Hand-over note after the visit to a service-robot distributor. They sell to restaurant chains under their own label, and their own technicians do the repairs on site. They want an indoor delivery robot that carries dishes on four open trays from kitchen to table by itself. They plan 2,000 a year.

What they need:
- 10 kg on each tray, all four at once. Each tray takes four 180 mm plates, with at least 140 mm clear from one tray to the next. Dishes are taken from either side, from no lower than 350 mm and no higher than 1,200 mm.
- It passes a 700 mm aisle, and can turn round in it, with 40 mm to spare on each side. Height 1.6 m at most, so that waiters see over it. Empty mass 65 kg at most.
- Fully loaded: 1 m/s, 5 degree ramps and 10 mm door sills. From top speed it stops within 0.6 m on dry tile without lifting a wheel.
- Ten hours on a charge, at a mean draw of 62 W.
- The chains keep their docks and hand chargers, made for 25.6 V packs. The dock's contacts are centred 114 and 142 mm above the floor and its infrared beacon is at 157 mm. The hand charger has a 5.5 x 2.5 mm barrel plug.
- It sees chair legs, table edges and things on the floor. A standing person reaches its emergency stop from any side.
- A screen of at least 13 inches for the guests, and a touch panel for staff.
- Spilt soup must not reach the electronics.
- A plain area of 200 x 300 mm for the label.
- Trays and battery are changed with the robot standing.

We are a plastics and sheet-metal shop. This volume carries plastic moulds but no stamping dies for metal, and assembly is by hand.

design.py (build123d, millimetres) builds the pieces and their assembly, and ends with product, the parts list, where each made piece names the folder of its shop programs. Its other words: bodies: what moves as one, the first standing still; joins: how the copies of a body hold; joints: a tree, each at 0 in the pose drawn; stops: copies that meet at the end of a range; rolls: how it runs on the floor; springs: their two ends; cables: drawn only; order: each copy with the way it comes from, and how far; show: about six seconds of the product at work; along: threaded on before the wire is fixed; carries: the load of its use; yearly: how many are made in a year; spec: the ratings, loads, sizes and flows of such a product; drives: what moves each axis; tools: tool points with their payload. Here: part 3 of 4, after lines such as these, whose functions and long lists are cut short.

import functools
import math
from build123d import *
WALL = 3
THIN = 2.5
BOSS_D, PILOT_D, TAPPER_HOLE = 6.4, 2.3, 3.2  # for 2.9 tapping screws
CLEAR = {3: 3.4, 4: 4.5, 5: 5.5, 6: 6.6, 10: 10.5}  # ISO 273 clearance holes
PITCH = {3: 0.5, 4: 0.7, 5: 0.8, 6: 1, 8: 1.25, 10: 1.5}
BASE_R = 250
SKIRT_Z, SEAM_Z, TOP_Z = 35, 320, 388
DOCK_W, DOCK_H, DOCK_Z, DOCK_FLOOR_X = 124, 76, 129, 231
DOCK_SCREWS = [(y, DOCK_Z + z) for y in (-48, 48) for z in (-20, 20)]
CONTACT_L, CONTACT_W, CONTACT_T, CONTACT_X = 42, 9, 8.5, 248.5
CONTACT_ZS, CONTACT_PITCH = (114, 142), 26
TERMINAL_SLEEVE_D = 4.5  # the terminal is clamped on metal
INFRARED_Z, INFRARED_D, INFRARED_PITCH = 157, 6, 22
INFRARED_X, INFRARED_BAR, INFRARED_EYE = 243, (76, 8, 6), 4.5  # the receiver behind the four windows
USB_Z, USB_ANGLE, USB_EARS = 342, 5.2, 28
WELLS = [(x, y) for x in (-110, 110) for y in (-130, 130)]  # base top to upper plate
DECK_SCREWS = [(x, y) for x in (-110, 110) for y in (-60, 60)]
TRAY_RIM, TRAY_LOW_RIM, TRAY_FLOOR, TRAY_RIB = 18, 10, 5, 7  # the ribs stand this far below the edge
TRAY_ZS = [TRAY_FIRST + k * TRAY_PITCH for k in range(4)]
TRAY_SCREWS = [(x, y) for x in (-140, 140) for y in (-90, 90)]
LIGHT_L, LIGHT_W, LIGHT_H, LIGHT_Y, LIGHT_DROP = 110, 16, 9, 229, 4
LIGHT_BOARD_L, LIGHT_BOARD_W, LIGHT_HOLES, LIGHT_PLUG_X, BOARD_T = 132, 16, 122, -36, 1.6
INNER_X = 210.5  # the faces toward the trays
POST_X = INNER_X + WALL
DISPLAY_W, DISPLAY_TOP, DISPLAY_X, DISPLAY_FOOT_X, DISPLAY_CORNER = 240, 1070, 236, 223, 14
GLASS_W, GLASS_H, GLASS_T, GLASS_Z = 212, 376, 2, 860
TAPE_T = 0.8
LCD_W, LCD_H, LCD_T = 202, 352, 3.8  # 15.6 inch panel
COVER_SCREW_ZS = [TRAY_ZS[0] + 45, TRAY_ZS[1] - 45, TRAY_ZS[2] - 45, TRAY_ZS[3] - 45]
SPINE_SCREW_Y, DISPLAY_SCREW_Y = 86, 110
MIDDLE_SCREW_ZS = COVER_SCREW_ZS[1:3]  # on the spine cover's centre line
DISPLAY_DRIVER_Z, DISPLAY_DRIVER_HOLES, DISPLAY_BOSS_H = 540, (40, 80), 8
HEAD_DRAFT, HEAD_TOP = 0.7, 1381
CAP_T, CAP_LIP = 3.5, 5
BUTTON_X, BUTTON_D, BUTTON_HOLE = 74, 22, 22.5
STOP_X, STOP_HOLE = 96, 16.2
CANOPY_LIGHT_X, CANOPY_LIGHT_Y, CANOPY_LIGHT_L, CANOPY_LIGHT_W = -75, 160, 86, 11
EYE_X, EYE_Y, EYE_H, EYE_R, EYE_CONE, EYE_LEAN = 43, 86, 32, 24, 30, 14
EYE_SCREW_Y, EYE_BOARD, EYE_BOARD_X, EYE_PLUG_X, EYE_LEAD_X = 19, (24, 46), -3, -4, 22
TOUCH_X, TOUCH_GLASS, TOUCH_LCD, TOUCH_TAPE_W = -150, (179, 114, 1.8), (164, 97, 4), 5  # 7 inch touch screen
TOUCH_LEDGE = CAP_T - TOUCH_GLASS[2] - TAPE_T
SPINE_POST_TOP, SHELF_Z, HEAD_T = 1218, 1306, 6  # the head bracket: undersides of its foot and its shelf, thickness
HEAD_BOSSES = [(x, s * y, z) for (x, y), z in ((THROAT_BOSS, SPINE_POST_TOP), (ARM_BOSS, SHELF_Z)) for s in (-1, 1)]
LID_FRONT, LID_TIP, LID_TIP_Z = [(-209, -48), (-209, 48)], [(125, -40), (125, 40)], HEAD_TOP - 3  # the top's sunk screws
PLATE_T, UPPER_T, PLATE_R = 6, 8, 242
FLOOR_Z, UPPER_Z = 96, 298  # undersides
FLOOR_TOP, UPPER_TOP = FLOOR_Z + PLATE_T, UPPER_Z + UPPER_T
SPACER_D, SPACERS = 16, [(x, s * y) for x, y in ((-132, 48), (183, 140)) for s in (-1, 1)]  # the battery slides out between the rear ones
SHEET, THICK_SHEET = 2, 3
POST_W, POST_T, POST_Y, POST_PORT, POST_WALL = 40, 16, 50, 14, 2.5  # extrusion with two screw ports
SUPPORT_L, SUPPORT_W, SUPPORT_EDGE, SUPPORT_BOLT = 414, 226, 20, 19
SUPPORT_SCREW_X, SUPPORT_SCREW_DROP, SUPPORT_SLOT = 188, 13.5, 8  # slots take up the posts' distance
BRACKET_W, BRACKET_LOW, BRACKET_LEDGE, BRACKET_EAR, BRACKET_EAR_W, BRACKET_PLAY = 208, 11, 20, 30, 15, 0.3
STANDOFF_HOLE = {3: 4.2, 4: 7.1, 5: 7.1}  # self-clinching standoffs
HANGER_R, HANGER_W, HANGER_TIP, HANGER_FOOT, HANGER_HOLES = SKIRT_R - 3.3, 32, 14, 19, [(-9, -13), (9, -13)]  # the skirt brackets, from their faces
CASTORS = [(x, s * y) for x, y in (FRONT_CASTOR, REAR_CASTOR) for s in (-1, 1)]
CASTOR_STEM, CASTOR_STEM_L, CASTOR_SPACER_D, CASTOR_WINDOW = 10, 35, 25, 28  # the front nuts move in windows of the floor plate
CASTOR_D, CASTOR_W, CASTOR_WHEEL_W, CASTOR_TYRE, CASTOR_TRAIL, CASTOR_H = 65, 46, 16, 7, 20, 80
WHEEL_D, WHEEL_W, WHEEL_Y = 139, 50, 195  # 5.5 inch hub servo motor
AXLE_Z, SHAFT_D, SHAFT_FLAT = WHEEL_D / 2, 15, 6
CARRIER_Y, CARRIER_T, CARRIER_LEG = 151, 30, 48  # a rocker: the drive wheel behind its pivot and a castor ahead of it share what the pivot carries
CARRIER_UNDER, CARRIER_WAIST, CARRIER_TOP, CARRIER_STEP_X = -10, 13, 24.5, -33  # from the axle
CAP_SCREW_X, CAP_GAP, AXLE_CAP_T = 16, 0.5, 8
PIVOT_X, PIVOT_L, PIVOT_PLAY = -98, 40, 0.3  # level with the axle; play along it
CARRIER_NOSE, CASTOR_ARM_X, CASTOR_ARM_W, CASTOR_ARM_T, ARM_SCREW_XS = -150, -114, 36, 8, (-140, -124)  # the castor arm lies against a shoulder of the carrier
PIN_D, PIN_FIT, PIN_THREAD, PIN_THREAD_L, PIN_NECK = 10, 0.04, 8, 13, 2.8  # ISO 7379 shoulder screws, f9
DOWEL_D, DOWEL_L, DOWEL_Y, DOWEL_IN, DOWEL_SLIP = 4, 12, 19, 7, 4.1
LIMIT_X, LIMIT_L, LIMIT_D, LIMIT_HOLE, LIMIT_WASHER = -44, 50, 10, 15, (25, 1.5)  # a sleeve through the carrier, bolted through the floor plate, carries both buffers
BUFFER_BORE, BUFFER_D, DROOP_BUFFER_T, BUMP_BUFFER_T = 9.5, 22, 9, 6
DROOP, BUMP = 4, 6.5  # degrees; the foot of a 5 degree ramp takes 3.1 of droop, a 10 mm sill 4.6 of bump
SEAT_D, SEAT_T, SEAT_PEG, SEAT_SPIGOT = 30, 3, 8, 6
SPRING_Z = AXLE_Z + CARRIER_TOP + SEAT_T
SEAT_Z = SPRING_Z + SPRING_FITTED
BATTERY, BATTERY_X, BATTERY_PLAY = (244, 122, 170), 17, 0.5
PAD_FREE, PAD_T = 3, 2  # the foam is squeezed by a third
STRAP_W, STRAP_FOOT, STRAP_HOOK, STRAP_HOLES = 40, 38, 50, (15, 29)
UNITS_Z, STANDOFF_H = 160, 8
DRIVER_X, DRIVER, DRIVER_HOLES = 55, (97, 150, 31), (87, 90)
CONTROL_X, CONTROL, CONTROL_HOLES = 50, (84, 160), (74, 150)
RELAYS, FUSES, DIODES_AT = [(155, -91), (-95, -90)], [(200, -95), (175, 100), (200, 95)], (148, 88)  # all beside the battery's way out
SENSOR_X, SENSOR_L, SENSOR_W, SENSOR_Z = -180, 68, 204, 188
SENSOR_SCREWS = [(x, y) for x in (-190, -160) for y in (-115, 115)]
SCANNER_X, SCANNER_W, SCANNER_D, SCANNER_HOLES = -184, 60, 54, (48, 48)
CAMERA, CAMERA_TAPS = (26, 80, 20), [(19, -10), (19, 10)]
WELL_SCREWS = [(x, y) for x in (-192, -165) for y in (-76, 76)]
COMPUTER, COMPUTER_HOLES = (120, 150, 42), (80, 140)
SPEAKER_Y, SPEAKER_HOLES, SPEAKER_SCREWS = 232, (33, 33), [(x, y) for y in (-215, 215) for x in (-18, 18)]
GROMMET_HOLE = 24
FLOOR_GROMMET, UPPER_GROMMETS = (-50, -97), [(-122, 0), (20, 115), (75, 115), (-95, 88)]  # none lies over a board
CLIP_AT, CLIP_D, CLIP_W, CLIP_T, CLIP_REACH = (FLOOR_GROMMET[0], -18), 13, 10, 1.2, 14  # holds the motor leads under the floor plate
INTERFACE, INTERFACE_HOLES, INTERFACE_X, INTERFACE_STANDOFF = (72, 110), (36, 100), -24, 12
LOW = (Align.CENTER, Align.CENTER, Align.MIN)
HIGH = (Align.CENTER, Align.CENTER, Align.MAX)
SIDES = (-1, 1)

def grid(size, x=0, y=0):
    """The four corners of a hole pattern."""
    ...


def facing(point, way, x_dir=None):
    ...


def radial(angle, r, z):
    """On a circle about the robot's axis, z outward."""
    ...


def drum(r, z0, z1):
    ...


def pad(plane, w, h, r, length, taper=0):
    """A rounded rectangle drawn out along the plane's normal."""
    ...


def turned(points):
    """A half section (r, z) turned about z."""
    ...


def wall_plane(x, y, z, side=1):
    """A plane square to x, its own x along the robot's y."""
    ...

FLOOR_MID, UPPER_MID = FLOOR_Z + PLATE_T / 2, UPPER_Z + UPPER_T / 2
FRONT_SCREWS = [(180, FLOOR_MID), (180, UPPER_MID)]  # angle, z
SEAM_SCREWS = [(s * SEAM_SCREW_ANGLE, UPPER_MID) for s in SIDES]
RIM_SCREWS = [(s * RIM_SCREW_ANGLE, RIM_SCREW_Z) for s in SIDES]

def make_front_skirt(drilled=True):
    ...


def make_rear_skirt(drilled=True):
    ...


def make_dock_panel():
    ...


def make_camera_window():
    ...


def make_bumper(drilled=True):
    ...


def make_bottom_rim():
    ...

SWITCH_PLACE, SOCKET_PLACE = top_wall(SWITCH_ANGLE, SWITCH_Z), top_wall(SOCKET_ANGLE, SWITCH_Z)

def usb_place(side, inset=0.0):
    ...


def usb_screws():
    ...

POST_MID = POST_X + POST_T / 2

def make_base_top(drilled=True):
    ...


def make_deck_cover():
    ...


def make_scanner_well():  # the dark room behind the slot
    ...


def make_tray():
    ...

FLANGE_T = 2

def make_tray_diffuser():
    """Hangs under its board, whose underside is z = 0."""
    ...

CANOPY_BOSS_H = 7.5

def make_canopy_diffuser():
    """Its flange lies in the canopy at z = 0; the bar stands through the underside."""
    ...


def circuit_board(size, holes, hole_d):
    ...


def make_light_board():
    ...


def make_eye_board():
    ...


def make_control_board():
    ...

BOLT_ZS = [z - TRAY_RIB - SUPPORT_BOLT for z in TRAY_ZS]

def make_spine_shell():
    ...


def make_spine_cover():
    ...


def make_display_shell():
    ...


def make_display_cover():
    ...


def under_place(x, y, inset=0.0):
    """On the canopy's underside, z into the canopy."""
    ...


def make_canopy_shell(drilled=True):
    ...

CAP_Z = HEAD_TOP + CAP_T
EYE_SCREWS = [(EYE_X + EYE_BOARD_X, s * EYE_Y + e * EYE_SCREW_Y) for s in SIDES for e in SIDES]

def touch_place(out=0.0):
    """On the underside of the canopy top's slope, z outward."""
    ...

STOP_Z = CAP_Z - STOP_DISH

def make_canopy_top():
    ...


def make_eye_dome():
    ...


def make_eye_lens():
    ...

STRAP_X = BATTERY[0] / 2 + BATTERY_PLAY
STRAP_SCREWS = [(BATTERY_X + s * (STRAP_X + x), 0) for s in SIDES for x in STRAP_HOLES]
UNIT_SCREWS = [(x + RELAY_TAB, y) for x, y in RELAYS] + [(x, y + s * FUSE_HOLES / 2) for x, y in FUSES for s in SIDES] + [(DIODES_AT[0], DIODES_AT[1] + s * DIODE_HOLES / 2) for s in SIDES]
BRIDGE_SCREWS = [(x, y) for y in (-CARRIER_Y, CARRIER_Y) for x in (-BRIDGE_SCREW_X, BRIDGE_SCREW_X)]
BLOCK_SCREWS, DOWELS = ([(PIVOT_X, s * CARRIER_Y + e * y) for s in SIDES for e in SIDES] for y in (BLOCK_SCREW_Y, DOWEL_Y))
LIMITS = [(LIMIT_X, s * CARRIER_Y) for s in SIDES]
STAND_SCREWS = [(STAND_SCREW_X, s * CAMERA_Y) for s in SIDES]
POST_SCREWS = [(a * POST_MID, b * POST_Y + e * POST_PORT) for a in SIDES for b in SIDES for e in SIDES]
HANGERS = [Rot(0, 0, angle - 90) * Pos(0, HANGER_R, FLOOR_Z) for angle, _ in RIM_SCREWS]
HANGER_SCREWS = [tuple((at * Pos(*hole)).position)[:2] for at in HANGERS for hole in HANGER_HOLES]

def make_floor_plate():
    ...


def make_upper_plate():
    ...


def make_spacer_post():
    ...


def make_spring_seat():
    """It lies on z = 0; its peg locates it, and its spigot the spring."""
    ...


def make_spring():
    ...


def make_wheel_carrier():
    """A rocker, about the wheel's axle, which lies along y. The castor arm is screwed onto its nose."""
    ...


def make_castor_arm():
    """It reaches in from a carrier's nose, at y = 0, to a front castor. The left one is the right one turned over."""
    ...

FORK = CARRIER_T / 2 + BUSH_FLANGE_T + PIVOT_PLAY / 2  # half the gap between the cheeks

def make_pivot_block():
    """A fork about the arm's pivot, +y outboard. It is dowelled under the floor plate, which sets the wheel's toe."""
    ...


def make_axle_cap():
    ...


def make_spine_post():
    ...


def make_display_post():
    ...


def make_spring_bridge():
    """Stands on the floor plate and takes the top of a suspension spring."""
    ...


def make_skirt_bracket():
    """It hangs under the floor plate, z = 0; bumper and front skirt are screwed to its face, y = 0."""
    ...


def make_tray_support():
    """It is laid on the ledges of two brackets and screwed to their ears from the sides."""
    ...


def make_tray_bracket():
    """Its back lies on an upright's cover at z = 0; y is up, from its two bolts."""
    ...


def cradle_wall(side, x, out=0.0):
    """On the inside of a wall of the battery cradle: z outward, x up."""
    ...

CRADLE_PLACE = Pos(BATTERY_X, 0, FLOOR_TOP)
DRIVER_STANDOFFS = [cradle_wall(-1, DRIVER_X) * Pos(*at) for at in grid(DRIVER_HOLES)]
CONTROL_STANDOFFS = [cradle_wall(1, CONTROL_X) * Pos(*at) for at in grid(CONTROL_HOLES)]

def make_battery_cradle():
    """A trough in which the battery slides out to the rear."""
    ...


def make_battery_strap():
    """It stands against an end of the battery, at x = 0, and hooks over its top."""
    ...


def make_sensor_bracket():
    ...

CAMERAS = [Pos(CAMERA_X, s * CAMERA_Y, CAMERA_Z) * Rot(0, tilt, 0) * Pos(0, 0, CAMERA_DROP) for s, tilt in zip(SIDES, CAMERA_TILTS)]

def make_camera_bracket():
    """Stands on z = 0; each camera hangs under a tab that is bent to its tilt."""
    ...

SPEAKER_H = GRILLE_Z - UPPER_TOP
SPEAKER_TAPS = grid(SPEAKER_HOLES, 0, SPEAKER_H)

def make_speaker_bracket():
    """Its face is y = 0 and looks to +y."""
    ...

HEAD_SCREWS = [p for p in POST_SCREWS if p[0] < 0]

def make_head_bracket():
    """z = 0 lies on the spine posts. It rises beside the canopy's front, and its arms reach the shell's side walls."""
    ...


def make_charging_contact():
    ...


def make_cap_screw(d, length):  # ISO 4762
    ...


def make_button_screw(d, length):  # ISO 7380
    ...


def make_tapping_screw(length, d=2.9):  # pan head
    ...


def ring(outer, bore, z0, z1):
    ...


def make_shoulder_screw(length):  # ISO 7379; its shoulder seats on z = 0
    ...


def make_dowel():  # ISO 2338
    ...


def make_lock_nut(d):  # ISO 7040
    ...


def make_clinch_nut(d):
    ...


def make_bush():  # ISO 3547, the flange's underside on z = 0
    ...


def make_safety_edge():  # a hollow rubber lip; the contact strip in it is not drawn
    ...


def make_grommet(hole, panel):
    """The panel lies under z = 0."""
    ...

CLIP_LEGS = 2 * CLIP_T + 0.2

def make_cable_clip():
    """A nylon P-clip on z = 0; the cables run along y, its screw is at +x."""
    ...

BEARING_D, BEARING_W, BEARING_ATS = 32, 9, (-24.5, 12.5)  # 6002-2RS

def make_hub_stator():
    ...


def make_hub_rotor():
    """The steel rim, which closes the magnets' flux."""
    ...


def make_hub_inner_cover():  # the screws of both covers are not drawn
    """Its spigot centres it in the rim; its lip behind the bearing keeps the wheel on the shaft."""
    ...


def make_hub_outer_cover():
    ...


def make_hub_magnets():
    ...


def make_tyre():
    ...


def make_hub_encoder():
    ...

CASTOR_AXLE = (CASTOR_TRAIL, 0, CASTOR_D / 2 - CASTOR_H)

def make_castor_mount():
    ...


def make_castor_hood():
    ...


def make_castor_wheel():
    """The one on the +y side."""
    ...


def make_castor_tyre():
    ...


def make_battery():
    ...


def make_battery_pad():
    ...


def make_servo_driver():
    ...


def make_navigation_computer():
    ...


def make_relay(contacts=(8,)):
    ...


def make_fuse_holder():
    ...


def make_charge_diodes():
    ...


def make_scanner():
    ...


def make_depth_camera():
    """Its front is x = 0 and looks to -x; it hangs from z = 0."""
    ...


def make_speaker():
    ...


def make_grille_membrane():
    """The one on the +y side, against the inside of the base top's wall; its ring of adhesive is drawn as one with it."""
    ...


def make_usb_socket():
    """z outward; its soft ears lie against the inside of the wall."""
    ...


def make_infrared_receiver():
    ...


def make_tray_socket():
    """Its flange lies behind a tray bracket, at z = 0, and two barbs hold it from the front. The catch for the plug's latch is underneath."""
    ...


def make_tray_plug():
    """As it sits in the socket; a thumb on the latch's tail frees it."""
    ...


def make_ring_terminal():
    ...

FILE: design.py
def make_main_switch():
    grip = WALL + 0.25
    with BuildPart() as part:
        add(turned([(0, -14), (9.85, -14), (9.85, -grip - 4), (10.4, -grip), (9.85, -grip), (9.85, 0), (11.5, 0), (11.5, 1), (10.5, 2), (8.3, 2), (8.3, 1), (0, 1)]))
        add(Rot(10, 0, 0) * drum(7.5, -2, 3.2))  # the rocker
        with Locations((0, -3.5, -14), (0, 3.5, -14)):
            Box(4.8, 0.8, 8, align=HIGH)
    return part.part


def make_charge_socket():
    with BuildPart() as part:
        add(turned([(0, -14), (6, -14), (6, 0), (6.9, 0), (6.9, 1.5), (6.4, 2), (3.15, 2), (3.15, -8), (1.2, -8), (1.2, 1), (0, 1)]))
        with Locations((0, -4, -14), (0, 0, -14)):
            Box(2.2, 0.4, 4.5, align=HIGH)
    return part.part


def panel_nut(thread, flats, high):
    with BuildPart() as part:
        with BuildSketch():
            RegularPolygon(flats / 2, 6, major_radius=False)
            Circle(thread / 2, mode=Mode.SUBTRACT)
        extrude(amount=-high)
    return part.part


BUTTON_DEEP, BUTTON_TAB = 30, 7


def make_power_button():
    with BuildPart() as part:
        add(turned([(0, -BUTTON_DEEP), (9, -BUTTON_DEEP), (9, -16), (BUTTON_D / 2, -16), (BUTTON_D / 2, 0), (12.5, 0), (12.5, 0.8), (11, 2.2), (8.7, 2.2), (8.7, 1), (8.5, 1), (8.5, 2.5), (0, 2.5)]))
        with Locations((0, 0, -BUTTON_DEEP)):
            with GridLocations(0, 5.5, 1, 3):
                Box(2.8, 0.5, BUTTON_TAB, align=HIGH)
    return part.part


# Emergency stop button: its collar lies on z = 0
STOP_TRAVEL, STOP_RISE, STOP_NECK, STOP_DEEP, STOP_TAB, STOP_TABS = 4, 27, 9.5, 28, 6, (8.8, 13.3)
STOP_PANEL = 2  # the nut is drawn behind a panel of this thickness


def make_stop_body():
    with BuildPart() as part:
        add(turned([(0, -STOP_NECK), (8, -STOP_NECK), (8, 0), (10, 0), (10, 4), (9, 5), (6.7, 5), (6.7, 0), (0, 0)]))
    return part.part


def make_stop_head():
    with BuildPart() as part:
        add(drum(15, STOP_RISE - 14, STOP_RISE))
        fillet(part.edges().sort_by(Axis.Z)[-1], 7)
        fillet(part.edges().sort_by(Axis.Z)[0], 1.5)
        add(drum(6.56, STOP_TRAVEL + 0.2, STOP_RISE - 1))
    return part.part


def make_stop_nut():
    with BuildPart() as part:
        add(ring(20, 16, -STOP_PANEL - 4, -STOP_PANEL))
        with PolarLocations(10, 12):
            Cylinder(1, 20, mode=Mode.SUBTRACT)
    return part.part


def make_stop_contacts():
    with BuildPart() as part:
        add(pad(Plane.XY.offset(-STOP_NECK - 6), 20, 20, 2, 6))
        with Locations((0, 0, -STOP_DEEP)):
            with GridLocations(STOP_TABS[0], 0, 2, 1):
                Box(8.5, 17.8, STOP_DEEP - STOP_NECK - 6, align=LOW)
            with GridLocations(*STOP_TABS, 2, 2):
                Box(2.8, 0.5, STOP_TAB, align=HIGH)
    return part.part


def make_display_glass():
    with BuildPart() as part:
        add(pad(Plane.XY, GLASS_W, GLASS_H, 2, GLASS_T))
    return part.part


def make_glass_tape():
    with BuildPart() as part:
        with BuildSketch():
            RectangleRounded(GLASS_W, GLASS_H, 2)
            Rectangle(LCD_W + 2, LCD_H + 2, mode=Mode.SUBTRACT)
        extrude(amount=-TAPE_T)
    return part.part


def make_display_panel():
    with BuildPart() as part:
        Box(LCD_W, LCD_H, LCD_T, align=HIGH)
    return part.part


def make_display_driver():
    with BuildPart() as part:
        add(circuit_board((50, 90), grid(DISPLAY_DRIVER_HOLES), TAPPER_HOLE))
        with Locations((0, -40, BOARD_T), (0, 40, BOARD_T), (0, 0, BOARD_T)):
            Box(22, 10, 6, align=LOW)
    return part.part


def make_touch_screen():
    """Its glass lies on z = 0."""
    with BuildPart() as part:
        add(pad(Plane.XY, *TOUCH_GLASS[:2], 2, TOUCH_GLASS[2]))
        add(pad(Plane.XY.offset(-TOUCH_LCD[2]), TOUCH_LCD[0], TOUCH_LCD[1], 1, TOUCH_LCD[2]))
    return part.part


def make_touch_tape():
    with BuildPart() as part:
        with BuildSketch():
            RectangleRounded(*TOUCH_GLASS[:2], 2)
            Rectangle(*(v - 2 * TOUCH_TAPE_W for v in TOUCH_GLASS[:2]), mode=Mode.SUBTRACT)
        extrude(amount=-TAPE_T)
    return part.part


def make_interface_computer():
    with BuildPart() as part:
        add(circuit_board(INTERFACE, grid(INTERFACE_HOLES), TAPPER_HOLE))
        with Locations((0, 0, BOARD_T)):
            Box(34, 34, 12, align=LOW)  # heat sink
        with Locations((0, 0, BOARD_T + 8)):
            with GridLocations(0, 5, 1, 6):
                Box(36, 3, 8, mode=Mode.SUBTRACT)
        with Locations((-29, -12, BOARD_T), (-29, 12, BOARD_T), (29, -25, BOARD_T), (29, 25, BOARD_T)):
            Box(12, 16, 7, align=LOW)  # sockets
    return part.part


# ================================================================ Places

UP, DOWN = (0, 0, 1), (0, 0, -1)


def down_into(spots, z):
    return [Pos(x, y, z) for x, y in spots]


def up_into(spots, z):
    return [facing((x, y, z), DOWN) for x, y in spots]


HUBS = [facing((0, s * WHEEL_Y, AXLE_Z), (0, s, 0), DOWN) for s in SIDES]
CASTOR_PLACES = down_into(CASTORS, CASTOR_H)
CASTOR_ARMS = [facing((0, -CARRIER_Y, CASTOR_H + CASTOR_ARM_T), DOWN, (1, 0, 0)), Pos(0, CARRIER_Y, CASTOR_H)]
TRAY_SOCKETS = [Location(wall_plane(-INNER_X, 0, z)) for z in BOLT_ZS[1:]]
LIMIT_Z = FLOOR_Z - LIMIT_L
POST_PLACES = {side: [Location((side * POST_MID, y, UPPER_TOP), (0, 0, 90 - 90 * side)) for y in (-POST_Y, POST_Y)] for side in SIDES}
PIVOTS = [Location((PIVOT_X, s * CARRIER_Y, AXLE_Z), (0, 0, 90 - 90 * s)) for s in SIDES]
SPRINGS = [(0, s * CARRIER_Y) for s in SIDES]
BRACKETS = [Location(wall_plane(side * INNER_X, 0, z, -side)) for z in BOLT_ZS for side in SIDES]
SIDE_SCREWS = [facing((side * SUPPORT_SCREW_X, s * SUPPORT_W / 2, z - TRAY_RIB - SUPPORT_SCREW_DROP), (0, s, 0)) for z in TRAY_ZS for side in SIDES for s in SIDES]
BOLTS = [(side, y, z) for z in BOLT_ZS for side in SIDES for y in (-POST_Y, POST_Y)]
SPEAKER_PLACES = [Location((0, s * SPEAKER_Y, UPPER_TOP), (0, 0, 90 - 90 * s)) for s in SIDES]
TRAY_LIGHTS = [facing((0, s * LIGHT_Y, z - LIGHT_DROP), DOWN, (1, 0, 0)) for z in TRAY_ZS[1:] for s in SIDES]  # the boards face down
CANOPY_LIGHTS = [under_place(CANOPY_LIGHT_X, s * CANOPY_LIGHT_Y, WALL) for s in SIDES]
CANOPY_BOARD = FLANGE_T + CANOPY_BOSS_H + BOARD_T
EYES = [Pos(EYE_X, s * EYE_Y, CAP_Z) for s in SIDES]
INTERFACE_Z, CAP_UNDER, BATTERY_Z = SHELF_Z + INTERFACE_STANDOFF, AXLE_Z - SHAFT_FLAT - AXLE_CAP_T, FLOOR_TOP + SHEET
DRIVER_PLACE, CONTROL_PLACE = cradle_wall(-1, DRIVER_X, STANDOFF_H), cradle_wall(1, CONTROL_X, STANDOFF_H)
STRAPS = [Location((BATTERY_X + s * STRAP_X, 0, BATTERY_Z), (0, 0, 90 - 90 * s)) for s in SIDES]
TOUCH_PLACE = touch_place(TOUCH_LEDGE + TAPE_T)
CONTACT_SCREWS = [(s * CONTACT_PITCH / 2, z) for z in CONTACT_ZS for s in SIDES]
DISPLAY_DRIVER_X = POST_X + DISPLAY_BOSS_H
CLIP_PLACE = facing((*CLIP_AT, FLOOR_Z), DOWN, (-1, 0, 0))
BUTTON_PLACE = under_place(BUTTON_X, 0) * Rot(180, 0, 0)
GLASS_PLACE = Location(wall_plane(DISPLAY_X - GLASS_T, 0, GLASS_Z))


if __name__ == "__main__":
    m3, long_m3, m4, long_m4 = make_button_screw(3, 6), make_button_screw(3, 8), make_button_screw(4, 8), make_button_screw(4, 10)
    m5, m6, tapper, short_tapper = make_cap_screw(5, 10), make_cap_screw(6, 20), make_tapping_screw(13), make_tapping_screw(9.5)
    spacer, seat, spring, carrier, axle_cap, bush = make_spacer_post(), make_spring_seat(), make_spring(), make_wheel_carrier(), make_axle_cap(), make_bush()
    pivot_block, dowel, pivot_screw, castor_arm, skirt_bracket = make_pivot_block(), make_dowel(), make_shoulder_screw(PIVOT_L), make_castor_arm(), make_skirt_bracket()
    droop_buffer, bump_buffer = (ring(BUFFER_D, BUFFER_BORE, 0, t) for t in (DROOP_BUFFER_T, BUMP_BUFFER_T))
    sleeve, washer, castor_spacer = ring(LIMIT_D, 6.2, 0, LIMIT_L), ring(LIMIT_WASHER[0], 6.4, 0, LIMIT_WASHER[1]), ring(CASTOR_SPACER_D, CLEAR[CASTOR_STEM], 0, FLOOR_Z - CASTOR_H)
    bridge, grommet, fuse_holder = make_spring_bridge(), make_grommet(GROMMET_HOLE, UPPER_T), make_fuse_holder()
    stator, rotor, magnets, tyre, encoder = make_hub_stator(), make_hub_rotor(), make_hub_magnets(), make_tyre(), make_hub_encoder()
    inner_cover, outer_cover = make_hub_inner_cover(), make_hub_outer_cover()
    inner_ring, outer_ring = ring(23.4, SHAFT_D, 0, BEARING_W), ring(BEARING_D, 23.5, 0, BEARING_W)
    mount, hood, castor_wheel, castor_tyre = make_castor_mount(), make_castor_hood(), make_castor_wheel(), make_castor_tyre()
    castor_sides = [at * turn for at in CASTOR_PLACES for turn in (Pos(0, 0, 2 * CASTOR_AXLE[2]) * Rot(180, 0, 0), Pos())]
    strap, battery_pad, camera = make_battery_strap(), make_battery_pad(), make_depth_camera()
    standoff, driver_standoff, bracket_standoff = (ring(STANDOFF_HOLE[d], d, 0, high) for d, high in ((3, STANDOFF_H), (4, STANDOFF_H), (5, SHEET + WALL)))
    spine_post, display_post, speaker_bracket, speaker = make_spine_post(), make_display_post(), make_speaker_bracket(), make_speaker()
    contact, terminal, usb, membrane = make_charging_contact(), make_ring_terminal(), make_usb_socket(), make_grille_membrane()
    tray, support, bracket, clinch_nut = make_tray(), make_tray_support(), make_tray_bracket(), make_clinch_nut(4)
    light_board, tray_diffuser, canopy_diffuser = make_light_board(), make_tray_diffuser(), make_canopy_diffuser()
    tray_socket, tray_plug, bumper_nut = make_tray_socket(), make_tray_plug(), make_clinch_nut(3)
    dome, lens, eye_board = make_eye_dome(), make_eye_lens(), make_eye_board()
    assembly = Compound(children=[
        Pos(0, 0, FLOOR_Z) * make_floor_plate(),  # Floor plate-1
        *[at * mount for at in CASTOR_PLACES],  # Castor mount
        *[at * hood for at in CASTOR_PLACES],  # Castor hood
        *[at * castor_wheel for at in castor_sides],  # Castor wheel
        *[at * castor_tyre for at in castor_sides],  # Castor tyre
        *[at * make_lock_nut(CASTOR_STEM) for at in down_into(CASTORS[:2], CASTOR_H + CASTOR_ARM_T) + down_into(CASTORS[2:], FLOOR_TOP)],  # Castor nut

        *[at * castor_spacer for at in CASTOR_PLACES[2:]],  # Castor spacer
        *[at * castor_arm for at in CASTOR_ARMS],  # Castor arm
        *[at * make_cap_screw(6, 30) for at in up_into([(x, s * CARRIER_Y) for s in SIDES for x in ARM_SCREW_XS], AXLE_Z + CARRIER_UNDER)],  # Arm screw
        *[at * pivot_block for at in PIVOTS],  # Pivot block
        *[at * dowel for at in down_into(DOWELS, FLOOR_Z - DOWEL_IN)],  # Dowel
        *[at * make_cap_screw(6, 16) for at in down_into(BLOCK_SCREWS, FLOOR_TOP)],  # Block screw
        *[at * facing((0, -FORK, 0), (0, 1, 0)) * pivot_screw for at in PIVOTS],  # Pivot screw
        *[at * make_cap_screw(6, 70) for at in up_into(LIMITS, LIMIT_Z - LIMIT_WASHER[1])],  # Buffer screw
        *[at * washer for at in up_into(LIMITS, LIMIT_Z)],  # Buffer washer
        *[at * sleeve for at in down_into(LIMITS, LIMIT_Z)],  # Buffer sleeve
        *[at * make_lock_nut(6) for at in down_into(LIMITS, FLOOR_TOP)],  # Buffer nut
        *[at * droop_buffer for at in down_into(LIMITS, LIMIT_Z)],  # Droop buffer
        *[at * bump_buffer for at in down_into(LIMITS, FLOOR_Z - BUMP_BUFFER_T)],  # Bump buffer
        *[Pos(0, s * CARRIER_Y, AXLE_Z) * carrier for s in SIDES],  # Wheel carrier
        *[facing((PIVOT_X, s * CARRIER_Y + e * CARRIER_T / 2, AXLE_Z), (0, e, 0)) * bush for s in SIDES for e in SIDES],  # Bush
        *[at * spring for at in down_into(SPRINGS, SPRING_Z)],  # Suspension spring
        *[at * seat for at in down_into(SPRINGS, SPRING_Z - SEAT_T) + up_into(SPRINGS, SEAT_Z + SEAT_T)],  # Spring seat
        *[at * bridge for at in down_into(SPRINGS, FLOOR_TOP)],  # Spring bridge
        *[at * m5 for at in down_into(BRIDGE_SCREWS, FLOOR_TOP + THICK_SHEET)],  # Bridge screw
        *[at * stator for at in HUBS],  # Hub motor stator
        *[at * encoder for at in HUBS],  # Hub motor encoder
        *[at * Pos(0, 0, z) * inner_ring for at in HUBS for z in BEARING_ATS],  # Hub bearing inner ring
        *[at * Pos(0, 0, z) * outer_ring for at in HUBS for z in BEARING_ATS],  # Hub bearing outer ring
        *[at * rotor for at in HUBS],  # Hub motor rotor
        *[at * inner_cover for at in HUBS],  # Hub motor inner cover
        *[at * outer_cover for at in HUBS],  # Hub motor outer cover
        *[at * magnets for at in HUBS],  # Hub motor magnets
        *[at * tyre for at in HUBS],  # Tyre
        *[Pos(0, s * CARRIER_Y, CAP_UNDER) * axle_cap for s in SIDES],  # Axle cap
        *[at * m6 for at in up_into([(x, s * CARRIER_Y) for s in SIDES for x in (-CAP_SCREW_X, CAP_SCREW_X)], CAP_UNDER)],  # Axle screw
        Pos(*FLOOR_GROMMET, FLOOR_TOP) * make_grommet(GROMMET_HOLE, PLATE_T),  # Floor grommet-1
        *[at * grommet for at in down_into(UPPER_GROMMETS, UPPER_TOP)],  # Upper grommet
        CLIP_PLACE * make_cable_clip(),  # Cable clip-1
        CLIP_PLACE * Pos(CLIP_REACH, 0, CLIP_LEGS) * m4,  # Clip screw-1
        CRADLE_PLACE * make_battery_cradle(),  # Battery cradle-1
        Pos(BATTERY_X, 0, BATTERY_Z) * make_battery(),  # Battery-1
        *[at * Pos(-STRAP_HOOK / 2, 0, BATTERY[2] + PAD_T - PAD_FREE) * battery_pad for at in STRAPS],  # Battery pad
        *[at * strap for at in STRAPS],  # Battery strap
        *[at * m5 for at in down_into(STRAP_SCREWS, BATTERY_Z + THICK_SHEET)],  # Strap screw
        Pos(*RELAYS[0], FLOOR_TOP) * make_relay(),  # Motor contactor-1
        Pos(*RELAYS[1], FLOOR_TOP) * make_relay((3, 8, 13)),  # Brake relay-1
        Pos(*FUSES[0], FLOOR_TOP) * fuse_holder,  # Main fuse-1
        Pos(*FUSES[1], FLOOR_TOP) * fuse_holder,  # Auxiliary fuse-1
        Pos(*FUSES[2], FLOOR_TOP) * fuse_holder,  # Charge fuse-1
        Pos(*DIODES_AT, FLOOR_TOP) * make_charge_diodes(),  # Charge diodes-1
        *[at * m4 for at in down_into(UNIT_SCREWS, FLOOR_TOP + 3)],  # Unit screw
        *[at * driver_standoff for at in DRIVER_STANDOFFS],  # Driver standoff
        DRIVER_PLACE * make_servo_driver(),  # Servo driver-1
        *[at * Pos(0, 0, STANDOFF_H + 3) * m4 for at in DRIVER_STANDOFFS],  # Driver screw
        *[at * standoff for at in CONTROL_STANDOFFS],  # Standoff
        *[at * ring(STANDOFF_HOLE[3], 3, 0, INTERFACE_STANDOFF) for at in down_into(grid(INTERFACE_HOLES, INTERFACE_X), SHELF_Z)],  # Long standoff
        CONTROL_PLACE * make_control_board(),  # Control board-1
        *[at * m3 for at in [p * Pos(0, 0, STANDOFF_H + BOARD_T) for p in CONTROL_STANDOFFS] + down_into(grid(INTERFACE_HOLES, INTERFACE_X), INTERFACE_Z + BOARD_T)],  # Board screw
        Pos(SENSOR_X, 0, FLOOR_TOP) * make_sensor_bracket(),  # Sensor bracket-1
        Pos(0, 0, FLOOR_TOP) * make_camera_bracket(),  # Camera bracket-1
        *[at * m4 for at in down_into(STAND_SCREWS, FLOOR_TOP + SHEET) + down_into(SENSOR_SCREWS, FLOOR_TOP + THICK_SHEET)],  # Bracket screw
        *[at * camera for at in CAMERAS],  # Depth camera
        *[at * Pos(x, y, SHEET) * m3 for at in CAMERAS for x, y in CAMERA_TAPS],  # Camera screw
        Pos(SCANNER_X, 0, SENSOR_Z) * make_scanner(),  # Laser scanner-1
        Pos(0, 0, 0) * make_scanner_well(),  # Scanner well-1
        *[at * long_m3 for at in down_into(grid(SCANNER_HOLES, SCANNER_X), SENSOR_Z + 4) + down_into(WELL_SCREWS, SENSOR_Z + THIN)],  # Sensor screw
        *[at * spacer for at in down_into(SPACERS, FLOOR_TOP)],  # Spacer post
        *[at * m6 for at in up_into(SPACERS, FLOOR_Z) + down_into(SPACERS, UPPER_TOP)],  # Spacer screw
        Pos(0, 0, UPPER_Z) * make_upper_plate(),  # Upper plate-1
        *[at * spine_post for at in POST_PLACES[-1]],  # Spine post
        *[at * display_post for at in POST_PLACES[1]],  # Display post
        *[at * m6 for at in up_into(POST_SCREWS, UPPER_Z)],  # Post screw
        Pos(0, 0, UPPER_TOP) * make_navigation_computer(),  # Navigation computer-1
        *[at * long_m4 for at in down_into(grid(COMPUTER_HOLES), UPPER_TOP + 3) + down_into(SPEAKER_SCREWS, UPPER_TOP + THICK_SHEET)],  # Upper screw
        *[at * speaker_bracket for at in SPEAKER_PLACES],  # Speaker bracket
        *[at * facing((0, 0, SPEAKER_H), (0, 1, 0), (1, 0, 0)) * speaker for at in SPEAKER_PLACES],  # Loudspeaker
        *[at * facing((x, 1, z), (0, 1, 0)) * m3 for at in SPEAKER_PLACES for x, z in SPEAKER_TAPS],  # Speaker screw
        Pos(0, 0, 0) * make_front_skirt(),  # Front skirt-1
        Pos(0, 0, 0) * make_camera_window(),  # Camera window-1
        Pos(0, 0, 0) * make_bumper(),  # Bumper-1
        Pos(0, 0, 0) * make_safety_edge(),  # Safety edge-1
        *[at * skirt_bracket for at in HANGERS],  # Skirt bracket
        *[at * m4 for at in up_into(HANGER_SCREWS, FLOOR_Z - SHEET)],  # Skirt bracket screw
        *[radial(angle, BASE_R, z) * make_button_screw(3, 12) for angle, z in RIM_SCREWS],  # Bumper screw
        *[radial(angle, HANGER_R - SHEET, z) * Rot(180, 0, 0) * bumper_nut for angle, z in RIM_SCREWS],  # Bumper nut
        SWITCH_PLACE * make_main_switch(),  # Main switch-1
        SOCKET_PLACE * make_charge_socket(),  # Charge socket-1
        SOCKET_PLACE * Pos(0, 0, -WALL - 0.13) * panel_nut(12, 14, 4.3),  # Socket nut-1
        Pos(0, 0, 0) * make_rear_skirt(),  # Rear skirt-1
        Pos(0, 0, 0) * make_bottom_rim(),  # Bottom rim-1
        Pos(0, 0, 0) * make_dock_panel(),  # Dock panel-1
        *[Location(wall_plane(DOCK_FLOOR_X - THIN, y, z, -1)) * tapper for y, z in DOCK_SCREWS],  # Dock screw
        *[Location(wall_plane(CONTACT_X, 0, z)) * contact for z in CONTACT_ZS],  # Charging contact
        *[Location(wall_plane(CONTACT_X, y, z, -1)) * ring(TERMINAL_SLEEVE_D, 3.2, 0, THIN) for y, z in CONTACT_SCREWS[1::2]],  # Terminal sleeve
        *[Location(wall_plane(CONTACT_X - THIN, y, z, -1)) * terminal for y, z in CONTACT_SCREWS[1::2]],  # Ring terminal
        *[Location(wall_plane(CONTACT_X - THIN - 0.8 * (y > 0), y, z, -1)) * long_m3 for y, z in CONTACT_SCREWS],  # Contact screw
        Location(wall_plane(INFRARED_X, 0, INFRARED_Z)) * make_infrared_receiver(),  # Infrared receiver-1
        *[at * make_button_screw(3, 12) for at in [radial(angle, BASE_R, z) for angle, z in FRONT_SCREWS + SEAM_SCREWS] + [radial(0, DOCK_FLOOR_X + THIN, FLOOR_MID)]],  # Skirt screw
        Pos(0, 0, 0) * make_base_top(),  # Base top-1
        *[usb_place(s, WALL) * usb for s in SIDES],  # USB socket
        *[at * long_m3 for at in usb_screws()],  # USB screw
        *[Rot(0, 0, 90 - 90 * s) * membrane for s in SIDES],  # Grille membrane
        *[at * long_m4 for at in down_into(WELLS, UPPER_TOP + WALL)],  # Top screw
        Pos(0, 0, 0) * make_deck_cover(),  # Deck cover-1
        *[at * tapper for at in down_into(DECK_SCREWS, TOP_Z + THIN)],  # Deck screw
        Pos(0, 0, 0) * make_spine_cover(),  # Spine cover-1
        Pos(0, 0, 0) * make_display_cover(),  # Display cover-1
        *[at * bracket for at in BRACKETS],  # Tray bracket
        *[Location(wall_plane(side * (INNER_X - SHEET), y, z, side)) * bracket_standoff for side, y, z in BOLTS],  # Bracket standoff
        *[Pos(0, 0, z) * tray for z in TRAY_ZS],  # Tray
        *[Pos(0, 0, z - TRAY_RIB) * support for z in TRAY_ZS],  # Tray support
        *[at * Pos(0, 0, -2 * SHEET - BRACKET_PLAY) * Rot(180, 0, 0) * clinch_nut for at in SIDE_SCREWS],  # Clinch nut
        *[at * m4 for at in SIDE_SCREWS],  # Side screw
        *[at * tapper for z in TRAY_ZS for at in up_into(TRAY_SCREWS, z - TRAY_RIB - SHEET)],  # Tray screw
        *[Location(wall_plane(side * (POST_X + POST_WALL), y, z, side)) * m5 for side, y, z in BOLTS],  # Support screw
        *[at * tray_socket for at in TRAY_SOCKETS],  # Tray socket
        *[at * tray_plug for at in TRAY_SOCKETS],  # Tray plug
        *[at * light_board for at in TRAY_LIGHTS + [c * Pos(0, 0, CANOPY_BOARD) * Rot(180, 0, 0) for c in CANOPY_LIGHTS]],  # Light board
        *[at * Pos(0, 0, BOARD_T) * Rot(180, 0, 0) * tray_diffuser for at in TRAY_LIGHTS],  # Tray light diffuser
        *[at * Pos(s * LIGHT_HOLES / 2, 0, BOARD_T + FLANGE_T) * tapper for at in TRAY_LIGHTS for s in SIDES],  # Tray light screw
        Pos(0, 0, 0) * make_spine_shell(),  # Spine shell-1
        Pos(0, 0, 0) * make_display_shell(),  # Display shell-1
        *[Location(wall_plane(side * INNER_X, s * y, z, -side)) * tapper for side, y in ((-1, SPINE_SCREW_Y), (1, DISPLAY_SCREW_Y)) for s in SIDES for z in COVER_SCREW_ZS],  # Cover screw
        *[Location(wall_plane(-INNER_X, 0, z)) * make_tapping_screw(25) for z in MIDDLE_SCREW_ZS],  # Middle cover screw
        GLASS_PLACE * make_glass_tape(),  # Glass tape-1
        GLASS_PLACE * make_display_glass(),  # Display glass-1
        GLASS_PLACE * make_display_panel(),  # Display panel-1
        Location(wall_plane(DISPLAY_DRIVER_X, 0, DISPLAY_DRIVER_Z)) * make_display_driver(),  # Display driver-1
        *[Location(wall_plane(DISPLAY_DRIVER_X + BOARD_T, y, z)) * short_tapper for y, z in grid(DISPLAY_DRIVER_HOLES, 0, DISPLAY_DRIVER_Z)],  # Display driver screw
        Pos(0, 0, 0) * make_canopy_shell(),  # Canopy shell-1
        *[at * canopy_diffuser for at in CANOPY_LIGHTS],  # Canopy light diffuser
        *[at * Pos(s * LIGHT_HOLES / 2, 0, CANOPY_BOARD) * short_tapper for at in CANOPY_LIGHTS for s in SIDES],  # Canopy light screw
        BUTTON_PLACE * make_power_button(),  # Power button-1
        BUTTON_PLACE * Pos(0, 0, -WALL) * panel_nut(BUTTON_D, 25, 3),  # Button nut-1
        Pos(0, 0, SPINE_POST_TOP) * make_head_bracket(),  # Head bracket-1
        *[at * m6 for at in down_into(HEAD_SCREWS, SPINE_POST_TOP + HEAD_T)],  # Head screw
        *[Pos(x, y, z + HEAD_T) * make_tapping_screw(16, 3.9) for x, y, z in HEAD_BOSSES],  # Canopy screw
        Pos(INTERFACE_X, 0, INTERFACE_Z) * make_interface_computer(),  # Interface computer-1
        Pos(0, 0, 0) * make_canopy_top(),  # Canopy top-1
        *[at * m4 for at in down_into(LID_FRONT, SPINE_POST_TOP + HEAD_T + THIN)],  # Lid front screw
        *[at * tapper for at in down_into(LID_TIP, LID_TIP_Z + THIN)],  # Lid tip screw
        TOUCH_PLACE * make_touch_tape(),  # Touch tape-1
        TOUCH_PLACE * make_touch_screen(),  # Touch screen-1
        *[at * dome for at in EYES],  # Eye dome
        *[at * lens for at in EYES],  # Eye lens
        *[at * Pos(EYE_BOARD_X, 0, 0) * eye_board for at in EYES],  # Eye board
        *[at * tapper for at in up_into(EYE_SCREWS, HEAD_TOP)],  # Eye screw
        Pos(STOP_X, 0, STOP_Z) * make_stop_body(),  # Stop button body-1
        Pos(STOP_X, 0, STOP_Z) * make_stop_head(),  # Stop button head-1
        Pos(STOP_X, 0, STOP_Z - CAP_T + STOP_PANEL) * make_stop_nut(),  # Stop button nut-1
        Pos(STOP_X, 0, STOP_Z) * make_stop_contacts(),  # Stop button contacts-1
    ])


# ================================================================ The product


def copies(name, *numbers):
    """copies("Pin", 4) gives Pin-1 to Pin-4, copies("Pin", 3, 4) gives Pin-3 to Pin-4."""
    first, last = (1, *numbers)[-2:] if numbers else (1, 1)
    return [f"{name}-{k}" for k in range(first, last + 1)]


def made(material, finish, *names, **more):
    return {name: {"folder": name.lower().replace(" ", "_"), "material": material, "finish": finish, **more} for name in names}


def standard(size, *names):
    return {name: {"bought": size} for name in names}


def unit(bought, material, finish, grams, **more):
    return {"bought": bought, "material": material, "finish": finish, "grams": grams, **more}


def thread(d, start, end, male=False, pitch=None):
    return {"male": male, "d": d, "pitch": pitch or PITCH[d], "from": list(start), "to": list(end)}


def put(names, way=None, travel=40):
    return {"put": names, "from": list(way), "travel": travel} if way else {"put": names}


def group(name, steps, way, travel):
    return [{"group": name, "steps": steps}, put(["@" + name], way, travel)]


def way_of(place):
    return [round(v, 4) for v in Plane(place).z_dir]


WHITE, ORANGE, AMBER, BLACK = "#f2f2f0 plastic", "#e2731c plastic", "#ffc21a plastic", "black plastic"
HUB_MOTOR = "5.5 inch brushless hub servo motor 24 V 200 W, 4.5 N m, 13.5 N m peak, with 4096 count magnetic encoder"
CASTOR = "twin-wheel apparatus castor 65, polyurethane tyres, ball bearings in swivel and wheels, M10 x 35, 60 kg"
STOP_BUTTON = "emergency stop button 16 mm, 30 mm head, twist release, 2 NC"
DISPLAY = "15.6 inch LCD 1920 x 1080, 12 V 8 W, bonded to its cover glass"
CHARGE_SOCKET = "DC barrel socket, panel 5.5 x 2.5, M12, 30 V 8 A"
POWER_BUTTON = "flat stainless push button 22 mm, momentary, 24 V 2 A"  # button and body are drawn as one

pieces = {
    **made("ABS", WHITE, "Front skirt", "Rear skirt", "Dock panel", "Base top", "Spine shell", "Spine cover", "Display shell", "Display cover", "Canopy shell"),
    **made("ABS", BLACK, "Bumper", "Bottom rim", "Scanner well"),
    **made("ABS", "#8d9196 plastic", "Deck cover"),
    **made("PC-ABS", ORANGE, "Tray"),
    **made("PC", "#15171c plastic", "Canopy top", "Eye dome", "Camera window"),
    **made("PC", AMBER, "Tray light diffuser", "Canopy light diffuser"),
    **made("PC", "#55ccff plastic", "Eye lens"),
    **made("acetal (POM)", BLACK, "Spring seat"),
    **made("mild steel S235", "zinc steel", "Floor plate", "Battery strap", "Spring bridge"),
    **made("structural steel S355", "zinc steel", "Axle cap", "Castor arm", "Skirt bracket"),
    **made("structural steel S355", "black paint", "Tray support", "Tray bracket"),
    **made("free-cutting steel 11SMnPb30", "zinc steel", "Spacer post"),
    **made("spring steel", "blackened steel", "Suspension spring"),
    **made("aluminium 6061-T6", "aluminium", "Wheel carrier", "Pivot block"),
    **made("aluminium 5052-H32", "aluminium", "Upper plate", "Head bracket"),
    **made("aluminium 6063-T6", "aluminium", "Spine post", "Display post"),
    **made("steel DC01", "black paint", "Sensor bracket", "Camera bracket"),
    **made("galvanised steel DX51D", "zinc steel", "Battery cradle", "Speaker bracket"),
    **made("brass C360", "nickel", "Charging contact"),
    **made("FR4", "green", "Control board"),
    **made("FR4", "white", "Light board", "Eye board"),
    # Machine screws have a locking patch, which their size's name can't say
    # Tightening torques: pivot screws 8 N m, axle screws 7 N m, support screws 3 N m
    **standard("ISO7040 M10", "Castor nut"),
    **standard("ISO2338 4x12", "Dowel"),
    **standard("ISO7040 M6", "Buffer nut"),
    **standard("ISO4762 M6x70", "Buffer screw"),
    **standard("ISO4762 M6x30", "Arm screw"),
    **standard("ISO4762 M6x16", "Block screw"),
    **standard("ISO4762 M6x20", "Axle screw", "Spacer screw", "Post screw", "Head screw"),
    **standard("ISO4762 M5x10", "Strap screw", "Bridge screw", "Support screw"),
    **standard("ISO7380 M4x10", "Upper screw", "Top screw"),
    **standard("ISO7380 M4x8", "Unit screw", "Driver screw", "Bracket screw", "Skirt bracket screw", "Side screw", "Clip screw", "Lid front screw"),
    **standard("ISO7380 M3x12", "Bumper screw", "Skirt screw"),
    **standard("ISO7380 M3x8", "Sensor screw", "Contact screw", "USB screw"),
    **standard("ISO7380 M3x6", "Board screw", "Speaker screw", "Camera screw"),
    **standard("TAPPING 3.9x16", "Canopy screw"),
    **standard("TAPPING 2.9x25", "Middle cover screw"),
    **standard("TAPPING 2.9x13", "Dock screw", "Deck screw", "Tray screw", "Tray light screw", "Cover screw", "Eye screw", "Lid tip screw"),
    **standard("TAPPING 2.9x9.5", "Canopy light screw", "Display driver screw"),
    **standard("CLINCH M3", "Bumper nut"),
    **standard("CLINCH M4", "Clinch nut"),
    **standard("STANDOFF M5x5", "Bracket standoff"),
    **standard("STANDOFF M4x8", "Driver standoff"),
    **standard("STANDOFF M3x8", "Standoff"),
    **standard("STANDOFF M3x12", "Long standoff"),
    "Pivot screw": unit(f"shoulder screw 10 x {PIVOT_L}, M8, ISO 7379, 12.9", "alloy steel 12.9", "blackened steel", 39, threads=[thread(PIN_THREAD, (0, 0, -PIN_NECK), (0, 0, -PIN_THREAD_L), True)]),
    "Buffer sleeve": unit("steel spacer sleeve, bore 6.2, outside 10, 50 long", "zinc steel", "zinc steel", 19),
    "Buffer washer": unit("large or penny washer M6, 25 x 1.5, zinc steel", "zinc steel", "zinc steel", 5.4),
    "Castor spacer": unit("steel spacer sleeve, bore 10.5, outside 25, 16 long", "zinc steel", "zinc steel", 51),
    "Bush": unit("flanged composite bush 10 x 12 x 12, flange 18", "mild steel strip with sintered bronze and PTFE lining", "tin-plated steel", 4.2),
    "Safety edge": unit("self-adhesive rubber safety edge switch 17 x 10, 780 long, 8k2 end resistor, with lead", "rubber EPDM", "black rubber", 95),
    "Terminal sleeve": unit("brass spacer sleeve, bore 3.2, outside 4.5, 2.5 long", "brass", "nickel", 0.2),
    "Cable clip": unit("nylon P-clip 13 mm, 10 wide, M4, black", "pa6", BLACK, 0.95, flexible=True),
    "Droop buffer": unit("rubber buffer ring 9.5 x 22 x 9", "rubber", "black rubber", 3.3),
    "Bump buffer": unit("self-adhesive rubber buffer ring 9.5 x 22 x 6", "rubber", "black rubber", 2.2),
    "Battery pad": unit("self-adhesive foam pad 40 x 36 x 3", "foam", "black rubber", 0.5),
    "Floor grommet": unit("rubber grommet for a 24 mm hole, bore 20, 6 mm panel", "rubber", "black rubber", 2.8, flexible=True),
    "Upper grommet": unit("rubber grommet for a 24 mm hole, bore 20, 8 mm panel", "rubber", "black rubber", 3.1, flexible=True),
    "Tray socket": unit("keyed snap-in panel socket for crimped wires, 4 way, 3 mm pitch, 30 V 5 A", "pa6", BLACK, 2),
    "Tray plug": unit("keyed latching plug for crimped wires, 4 way, 3 mm pitch, 30 V 5 A", "pa6", BLACK, 1.5),
    "Hub motor stator": unit(HUB_MOTOR, "steel", "copper", 1700),
    "Hub motor encoder": unit(HUB_MOTOR, "FR4", "green plastic", 15),
    "Hub bearing inner ring": unit(HUB_MOTOR, "bearing steel 100Cr6", "steel", 13),
    "Hub bearing outer ring": unit(HUB_MOTOR, "bearing steel 100Cr6", "steel", 18),
    "Hub motor rotor": unit(HUB_MOTOR, "mild steel S235", "black paint", 560),
    "Hub motor inner cover": unit(HUB_MOTOR, "aluminium", "black paint", 125),
    "Hub motor outer cover": unit(HUB_MOTOR, "aluminium", "black paint", 145),
    "Hub motor magnets": unit(HUB_MOTOR, "neodymium", "nickel", 175),
    "Tyre": unit(HUB_MOTOR, "rubber", "black rubber", 310),
    "Castor mount": unit(CASTOR, "zinc steel", "zinc steel", 41, threads=[thread(CASTOR_STEM, (0, 0, 0), (0, 0, CASTOR_STEM_L), True)]),
    "Castor hood": unit(CASTOR, "pa6", BLACK, 70),
    "Castor wheel": unit(CASTOR, "pa6", BLACK, 35),
    "Castor tyre": unit(CASTOR, "TPU", "grey rubber", 23),
    "Battery": unit("lithium iron phosphate battery 25.6 V 32 Ah with protection board, thermistor and CAN", "ABS", "#2c8fd0 plastic", 7000),
    "Servo driver": unit("dual brushless servo driver 24 V, 2 x 20 A, CAN, stop input, 12 V logic supply", "aluminium", "black paint", 430),
    "Motor contactor": unit("power relay, coil 12 V 1.8 W, contact 30 V 40 A", "pa6", BLACK, 45),
    "Brake relay": unit("power relay, coil 12 V 1.8 W, four normally closed contacts 30 V 20 A", "pa6", BLACK, 70),
    "Charge diodes": unit("dual Schottky diode module 100 V 2 x 40 A, SOT-227, insulated base", "copper", BLACK, 30),
    "Main fuse": unit("fuse holder with blade fuse 32 V 30 A", "pa6", BLACK, 25),
    "Auxiliary fuse": unit("fuse holder with blade fuse 32 V 5 A", "pa6", BLACK, 25),
    "Charge fuse": unit("fuse holder with blade fuse 32 V 10 A", "pa6", BLACK, 25),
    "Navigation computer": unit("fanless computer 12 V 15 W with Wi-Fi, inertial unit and audio amplifier", "aluminium", "dark grey paint", 850),
    "Interface computer": unit("single-board computer 12 V 5 W with Wi-Fi and 4G", "FR4", "green plastic", 90),
    "Laser scanner": unit("planar lidar scanner 905 nm, 270 degrees, 25 m, 12 V 3 W", "PC", BLACK, 170),
    "Depth camera": unit("depth camera 58 x 45 degrees, USB 5 V 2 W", "aluminium", "black paint", 55, threads=[thread(3, (x, y, 0), (x, y, -6)) for x, y in CAMERA_TAPS]),
    "Infrared receiver": unit("infrared docking receiver 3.3 V, four eyes, serial output, with lead", "PC", BLACK, 6),
    "Loudspeaker": unit("voice loudspeaker, square flange 40 mm, 4 ohm, 3 W", "zinc steel", "black paint", 44),  # frame, magnet and cone are drawn as one
    "Grille membrane": unit("self-adhesive watertight acoustic membrane, TPU film, 52 mm", "TPU", "black rubber", 1),
    "USB socket": unit("panel USB type A socket with lead", "PVC", BLACK, 12, threads=[thread(3, (s * USB_EARS / 2, 0, -0.4), (s * USB_EARS / 2, 0, -5)) for s in SIDES]),
    "Ring terminal": unit("flag ring terminal M3, 2.5 mm2", "copper", "tin", 1),
    "Main switch": unit("round snap-in rocker switch, hole 20, on-off, 30 V 10 A", "pa6", BLACK, 5.7),  # rocker and body are drawn as one
    "Charge socket": unit(CHARGE_SOCKET, "pa6", BLACK, 2.6, threads=[thread(12, (0, 0, 0), (0, 0, -14), True, 1)]),
    "Socket nut": unit("panel nut M12 x 1", "brass", "nickel", 2, threads=[thread(12, (0, 0, 0), (0, 0, -4.3), False, 1)]),
    "Power button": unit(POWER_BUTTON, "stainless steel 304", "stainless steel", 34, threads=[thread(BUTTON_D, (0, 0, 0), (0, 0, -16), True, 1)]),
    "Button nut": unit("panel nut M22 x 1", "brass", "nickel", 5, threads=[thread(BUTTON_D, (0, 0, 0), (0, 0, -3), False, 1)]),
    "Stop button body": unit(STOP_BUTTON, "pa6", BLACK, 5, threads=[thread(16, (0, 0, -0.5), (0, 0, -STOP_NECK), True, 1)]),
    "Stop button head": unit(STOP_BUTTON, "pa6", "red plastic", 6),
    "Stop button contacts": unit(STOP_BUTTON, "pa6", "grey plastic", 5),
    "Stop button nut": unit(STOP_BUTTON, "pa6", "grey plastic", 1.5, threads=[thread(16, (0, 0, -STOP_PANEL), (0, 0, -STOP_PANEL - 3.9), False, 1)]),
    "Glass tape": unit("double-sided acrylic foam tape 0.8 mm", "foam", "black rubber", 4),
    "Touch tape": unit("double-sided acrylic foam tape 0.8 mm, 5 wide", "foam", "black rubber", 2),
    "Display glass": unit(DISPLAY, "glass", "#22252a plastic", 400),
    "Display panel": unit(DISPLAY, "steel", "zinc steel", 380),
    "Display driver": unit("HDMI to eDP display driver board 12 V 1 W", "FR4", "green plastic", 25),
    "Touch screen": unit("7 inch touch screen 1024 x 600 with cover glass, 5 V 2 W", "glass", "#22252a plastic", 200),
}

HANDS = ("left", "right")  # as it travels toward -x, the left side is -y
bodies, joints, stops, springs, drives, wheels = {"frame": ["Floor plate-1"]}, [], [], [], [], []
joins = [[f"{name}-{k + 1}", f"Tray bracket-{k // 2 + 1}", "press"] for name in ("Clinch nut", "Bracket standoff") for k in range(len(BOLTS))]
joins += [[copy, sheet + "-1", "press"] for name, sheet in (("Standoff", "Battery cradle"), ("Driver standoff", "Battery cradle"), ("Long standoff", "Head bracket")) for copy in copies(name, 4)]
joins += [[a + "-1", b + "-1", "glue"] for a, b in (  # double-sided tape, drawn only under the screens
    ("Camera window", "Front skirt"), ("Bumper", "Front skirt"), ("Safety edge", "Bumper"), ("Bottom rim", "Rear skirt"), ("Infrared receiver", "Dock panel"),
    ("Glass tape", "Display shell"), ("Display glass", "Glass tape"), ("Touch tape", "Canopy top"), ("Touch screen", "Touch tape"))]
joins += [["Main switch-1", "Base top-1", "snap"]]
for n in range(1, len(TRAY_SOCKETS) + 1):
    joins += [[f"Tray socket-{n}", f"Tray bracket-{2 * n + 1}", "snap"], [f"Tray plug-{n}", f"Tray socket-{n}", "snap"]]

for n, (hand, s) in enumerate(zip(HANDS, SIDES), 1):
    pair = (2 * n - 1, 2 * n)
    bushes = copies("Bush", *pair)
    arm, wheel = f"{hand} carrier", f"{hand} wheel"
    bodies[arm] = [f"Wheel carrier-{n}", f"Axle cap-{n}", f"Spring seat-{n}", f"Hub motor stator-{n}", f"Hub motor encoder-{n}", *bushes, *copies("Axle screw", *pair), *copies("Hub bearing inner ring", *pair),
                   f"Castor arm-{n}", *copies("Arm screw", *pair), f"Castor mount-{n}", f"Castor nut-{n}"]
    bodies[wheel] = [f"Hub motor rotor-{n}", f"Hub motor inner cover-{n}", f"Hub motor outer cover-{n}", f"Hub motor magnets-{n}", f"Tyre-{n}", *copies("Hub bearing outer ring", *pair)]
    joints += [{"name": f"{hand} suspension", "type": "hinge", "on": "frame", "moves": arm, "at": [PIVOT_X, s * CARRIER_Y, AXLE_Z], "axis": [0, -1, 0], "range": [-DROOP, BUMP]},  # as the drive wheel rises, the front castor sinks
               {"name": wheel, "type": "hinge", "on": arm, "moves": wheel, "at": [0, s * WHEEL_Y, AXLE_Z], "axis": [0, -1, 0]}]
    stops += [{"joint": f"{hand} suspension", "at": angle, "between": [f"Wheel carrier-{n}", f"{end} buffer-{n}"]} for angle, end in ((-DROOP, "Droop"), (BUMP, "Bump"))]
    springs += [{"copy": f"Suspension spring-{n}", "from": [arm, [*SPRINGS[n - 1], SPRING_Z]], "to": ["frame", [*SPRINGS[n - 1], SEAT_Z]]}]
    drives += [{"joint": wheel, "by": [f"Hub motor stator-{n}", f"Hub motor rotor-{n}"], "rated": 4.5, "peak": 13.5, "speed": 990}]
    wheels += [[wheel, f"Tyre-{n}"]]
    joins += [[b, f"Wheel carrier-{n}", "press"] for b in bushes] + [[dowel, f"Pivot block-{n}", "press"] for dowel in copies("Dowel", *pair)] + [[f"Bumper nut-{n}", f"Skirt bracket-{n}", "press"]]
    joins += [[f"Bump buffer-{n}", "Floor plate-1", "glue"], [f"Grille membrane-{n}", "Base top-1", "glue"], [f"Battery pad-{n}", f"Battery strap-{n}", "glue"], [f"Canopy light diffuser-{n}", "Canopy shell-1", "glue"], [f"Eye lens-{n}", f"Eye dome-{n}", "glue"]]  # the diffuser is taped
for n, (x, y) in enumerate(CASTORS, 1):
    bodies[f"castor {n}"] = [f"Castor hood-{n}"]
    joints += [{"name": f"castor {n} swivel", "type": "hinge", "on": f"{HANDS[y > 0]} carrier" if x < 0 else "frame", "moves": f"castor {n}", "at": [x, y, CASTOR_H], "axis": [0, 0, 1]}]
    for k, hand in zip((2 * n - 1, 2 * n), HANDS):
        name = f"castor {n} {hand} wheel"
        bodies[name] = [f"Castor wheel-{k}", f"Castor tyre-{k}"]
        joints += [{"name": name, "type": "hinge", "on": f"castor {n}", "moves": name, "at": [x + CASTOR_TRAIL, y, CASTOR_D / 2], "axis": [0, -1, 0]}]
        wheels += [[name, f"Castor tyre-{k}"]]
bodies["stop button"] = ["Stop button head-1"]
joints += [{"name": "stop button", "type": "slide", "on": "frame", "moves": "stop button", "at": [STOP_X, 0, STOP_Z + STOP_RISE], "axis": [0, 0, -1], "range": [0, STOP_TRAVEL],
            "holds_by": ["Stop button head-1", "Stop button body-1"]}]

FRONT, REAR, LEFT, RIGHT = (-1, 0, 0), (1, 0, 0), (0, -1, 0), (0, 1, 0)
order = [put(["Floor plate-1"]), put(["Floor grommet-1"], UP), put(copies("Bump buffer", 2), DOWN)]
for n, s in enumerate(SIDES, 1):
    pair = (2 * n - 1, 2 * n)
    arm_steps = group(f"carrier {n}", [put([f"Wheel carrier-{n}"]), put([f"Bush-{pair[0]}"], LEFT), put([f"Bush-{pair[1]}"], RIGHT), put([f"Castor arm-{n}"], UP), put(copies("Arm screw", *pair), DOWN)], DOWN, 40)
    order += group(f"pivot {n}", [put([f"Pivot block-{n}"]), put(copies("Dowel", *pair), UP), *arm_steps, put([f"Pivot screw-{n}"], (0, s, 0), 60)], DOWN, 40)
    buffer_steps = [put([f"Buffer screw-{n}"]), *[put([f"{name}-{n}"], UP, 80) for name in ("Buffer washer", "Buffer sleeve", "Droop buffer")]]
    order += [put(copies("Block screw", *pair), UP), *group(f"buffer {n}", buffer_steps, DOWN, 80), put([f"Buffer nut-{n}"], UP)]
    order += [put([f"{p}-{n}" for p in ("Hub motor stator", "Hub motor encoder", "Hub motor rotor", "Hub motor inner cover", "Hub motor outer cover", "Hub motor magnets", "Tyre")] + copies("Hub bearing inner ring", *pair) + copies("Hub bearing outer ring", *pair), DOWN, 100)]
order += [put(copies("Axle cap", 2), DOWN), put(copies("Axle screw", 4), DOWN), put(copies("Spring seat", 2), UP), put(copies("Suspension spring", 2), UP), put(copies("Spring seat", 3, 4), UP),
          put(copies("Spring bridge", 2), UP, 70), put(copies("Bridge screw", 4), UP), put(copies("Spacer post", 4), UP), put(copies("Spacer screw", 4), DOWN), put(copies("Castor spacer", 2), DOWN)]
for n in range(1, 5):
    pair = (2 * n - 1, 2 * n)
    order += [put([f"Castor mount-{n}", f"Castor hood-{n}", *copies("Castor wheel", *pair), *copies("Castor tyre", *pair)], DOWN), put([f"Castor nut-{n}"], UP)]
for n, (angle, z) in enumerate(RIM_SCREWS, 1):
    order += group(f"hanger {n}", [put([f"Skirt bracket-{n}"]), put([f"Bumper nut-{n}"], way_of(radial(angle + 180, BASE_R, z)))], DOWN, 40)
order += [put(copies("Skirt bracket screw", 4), DOWN)]
camera_steps = [step for n, at in enumerate(CAMERAS, 1) for step in (put([f"Depth camera-{n}"], way_of(at * Rot(0, -90, 0))), put(copies("Camera screw", 2 * n - 1, 2 * n), way_of(at)))]
strap_steps = [[put([f"Battery strap-{n}"]), put([f"Battery pad-{n}"], DOWN)] for n in (1, 2)]
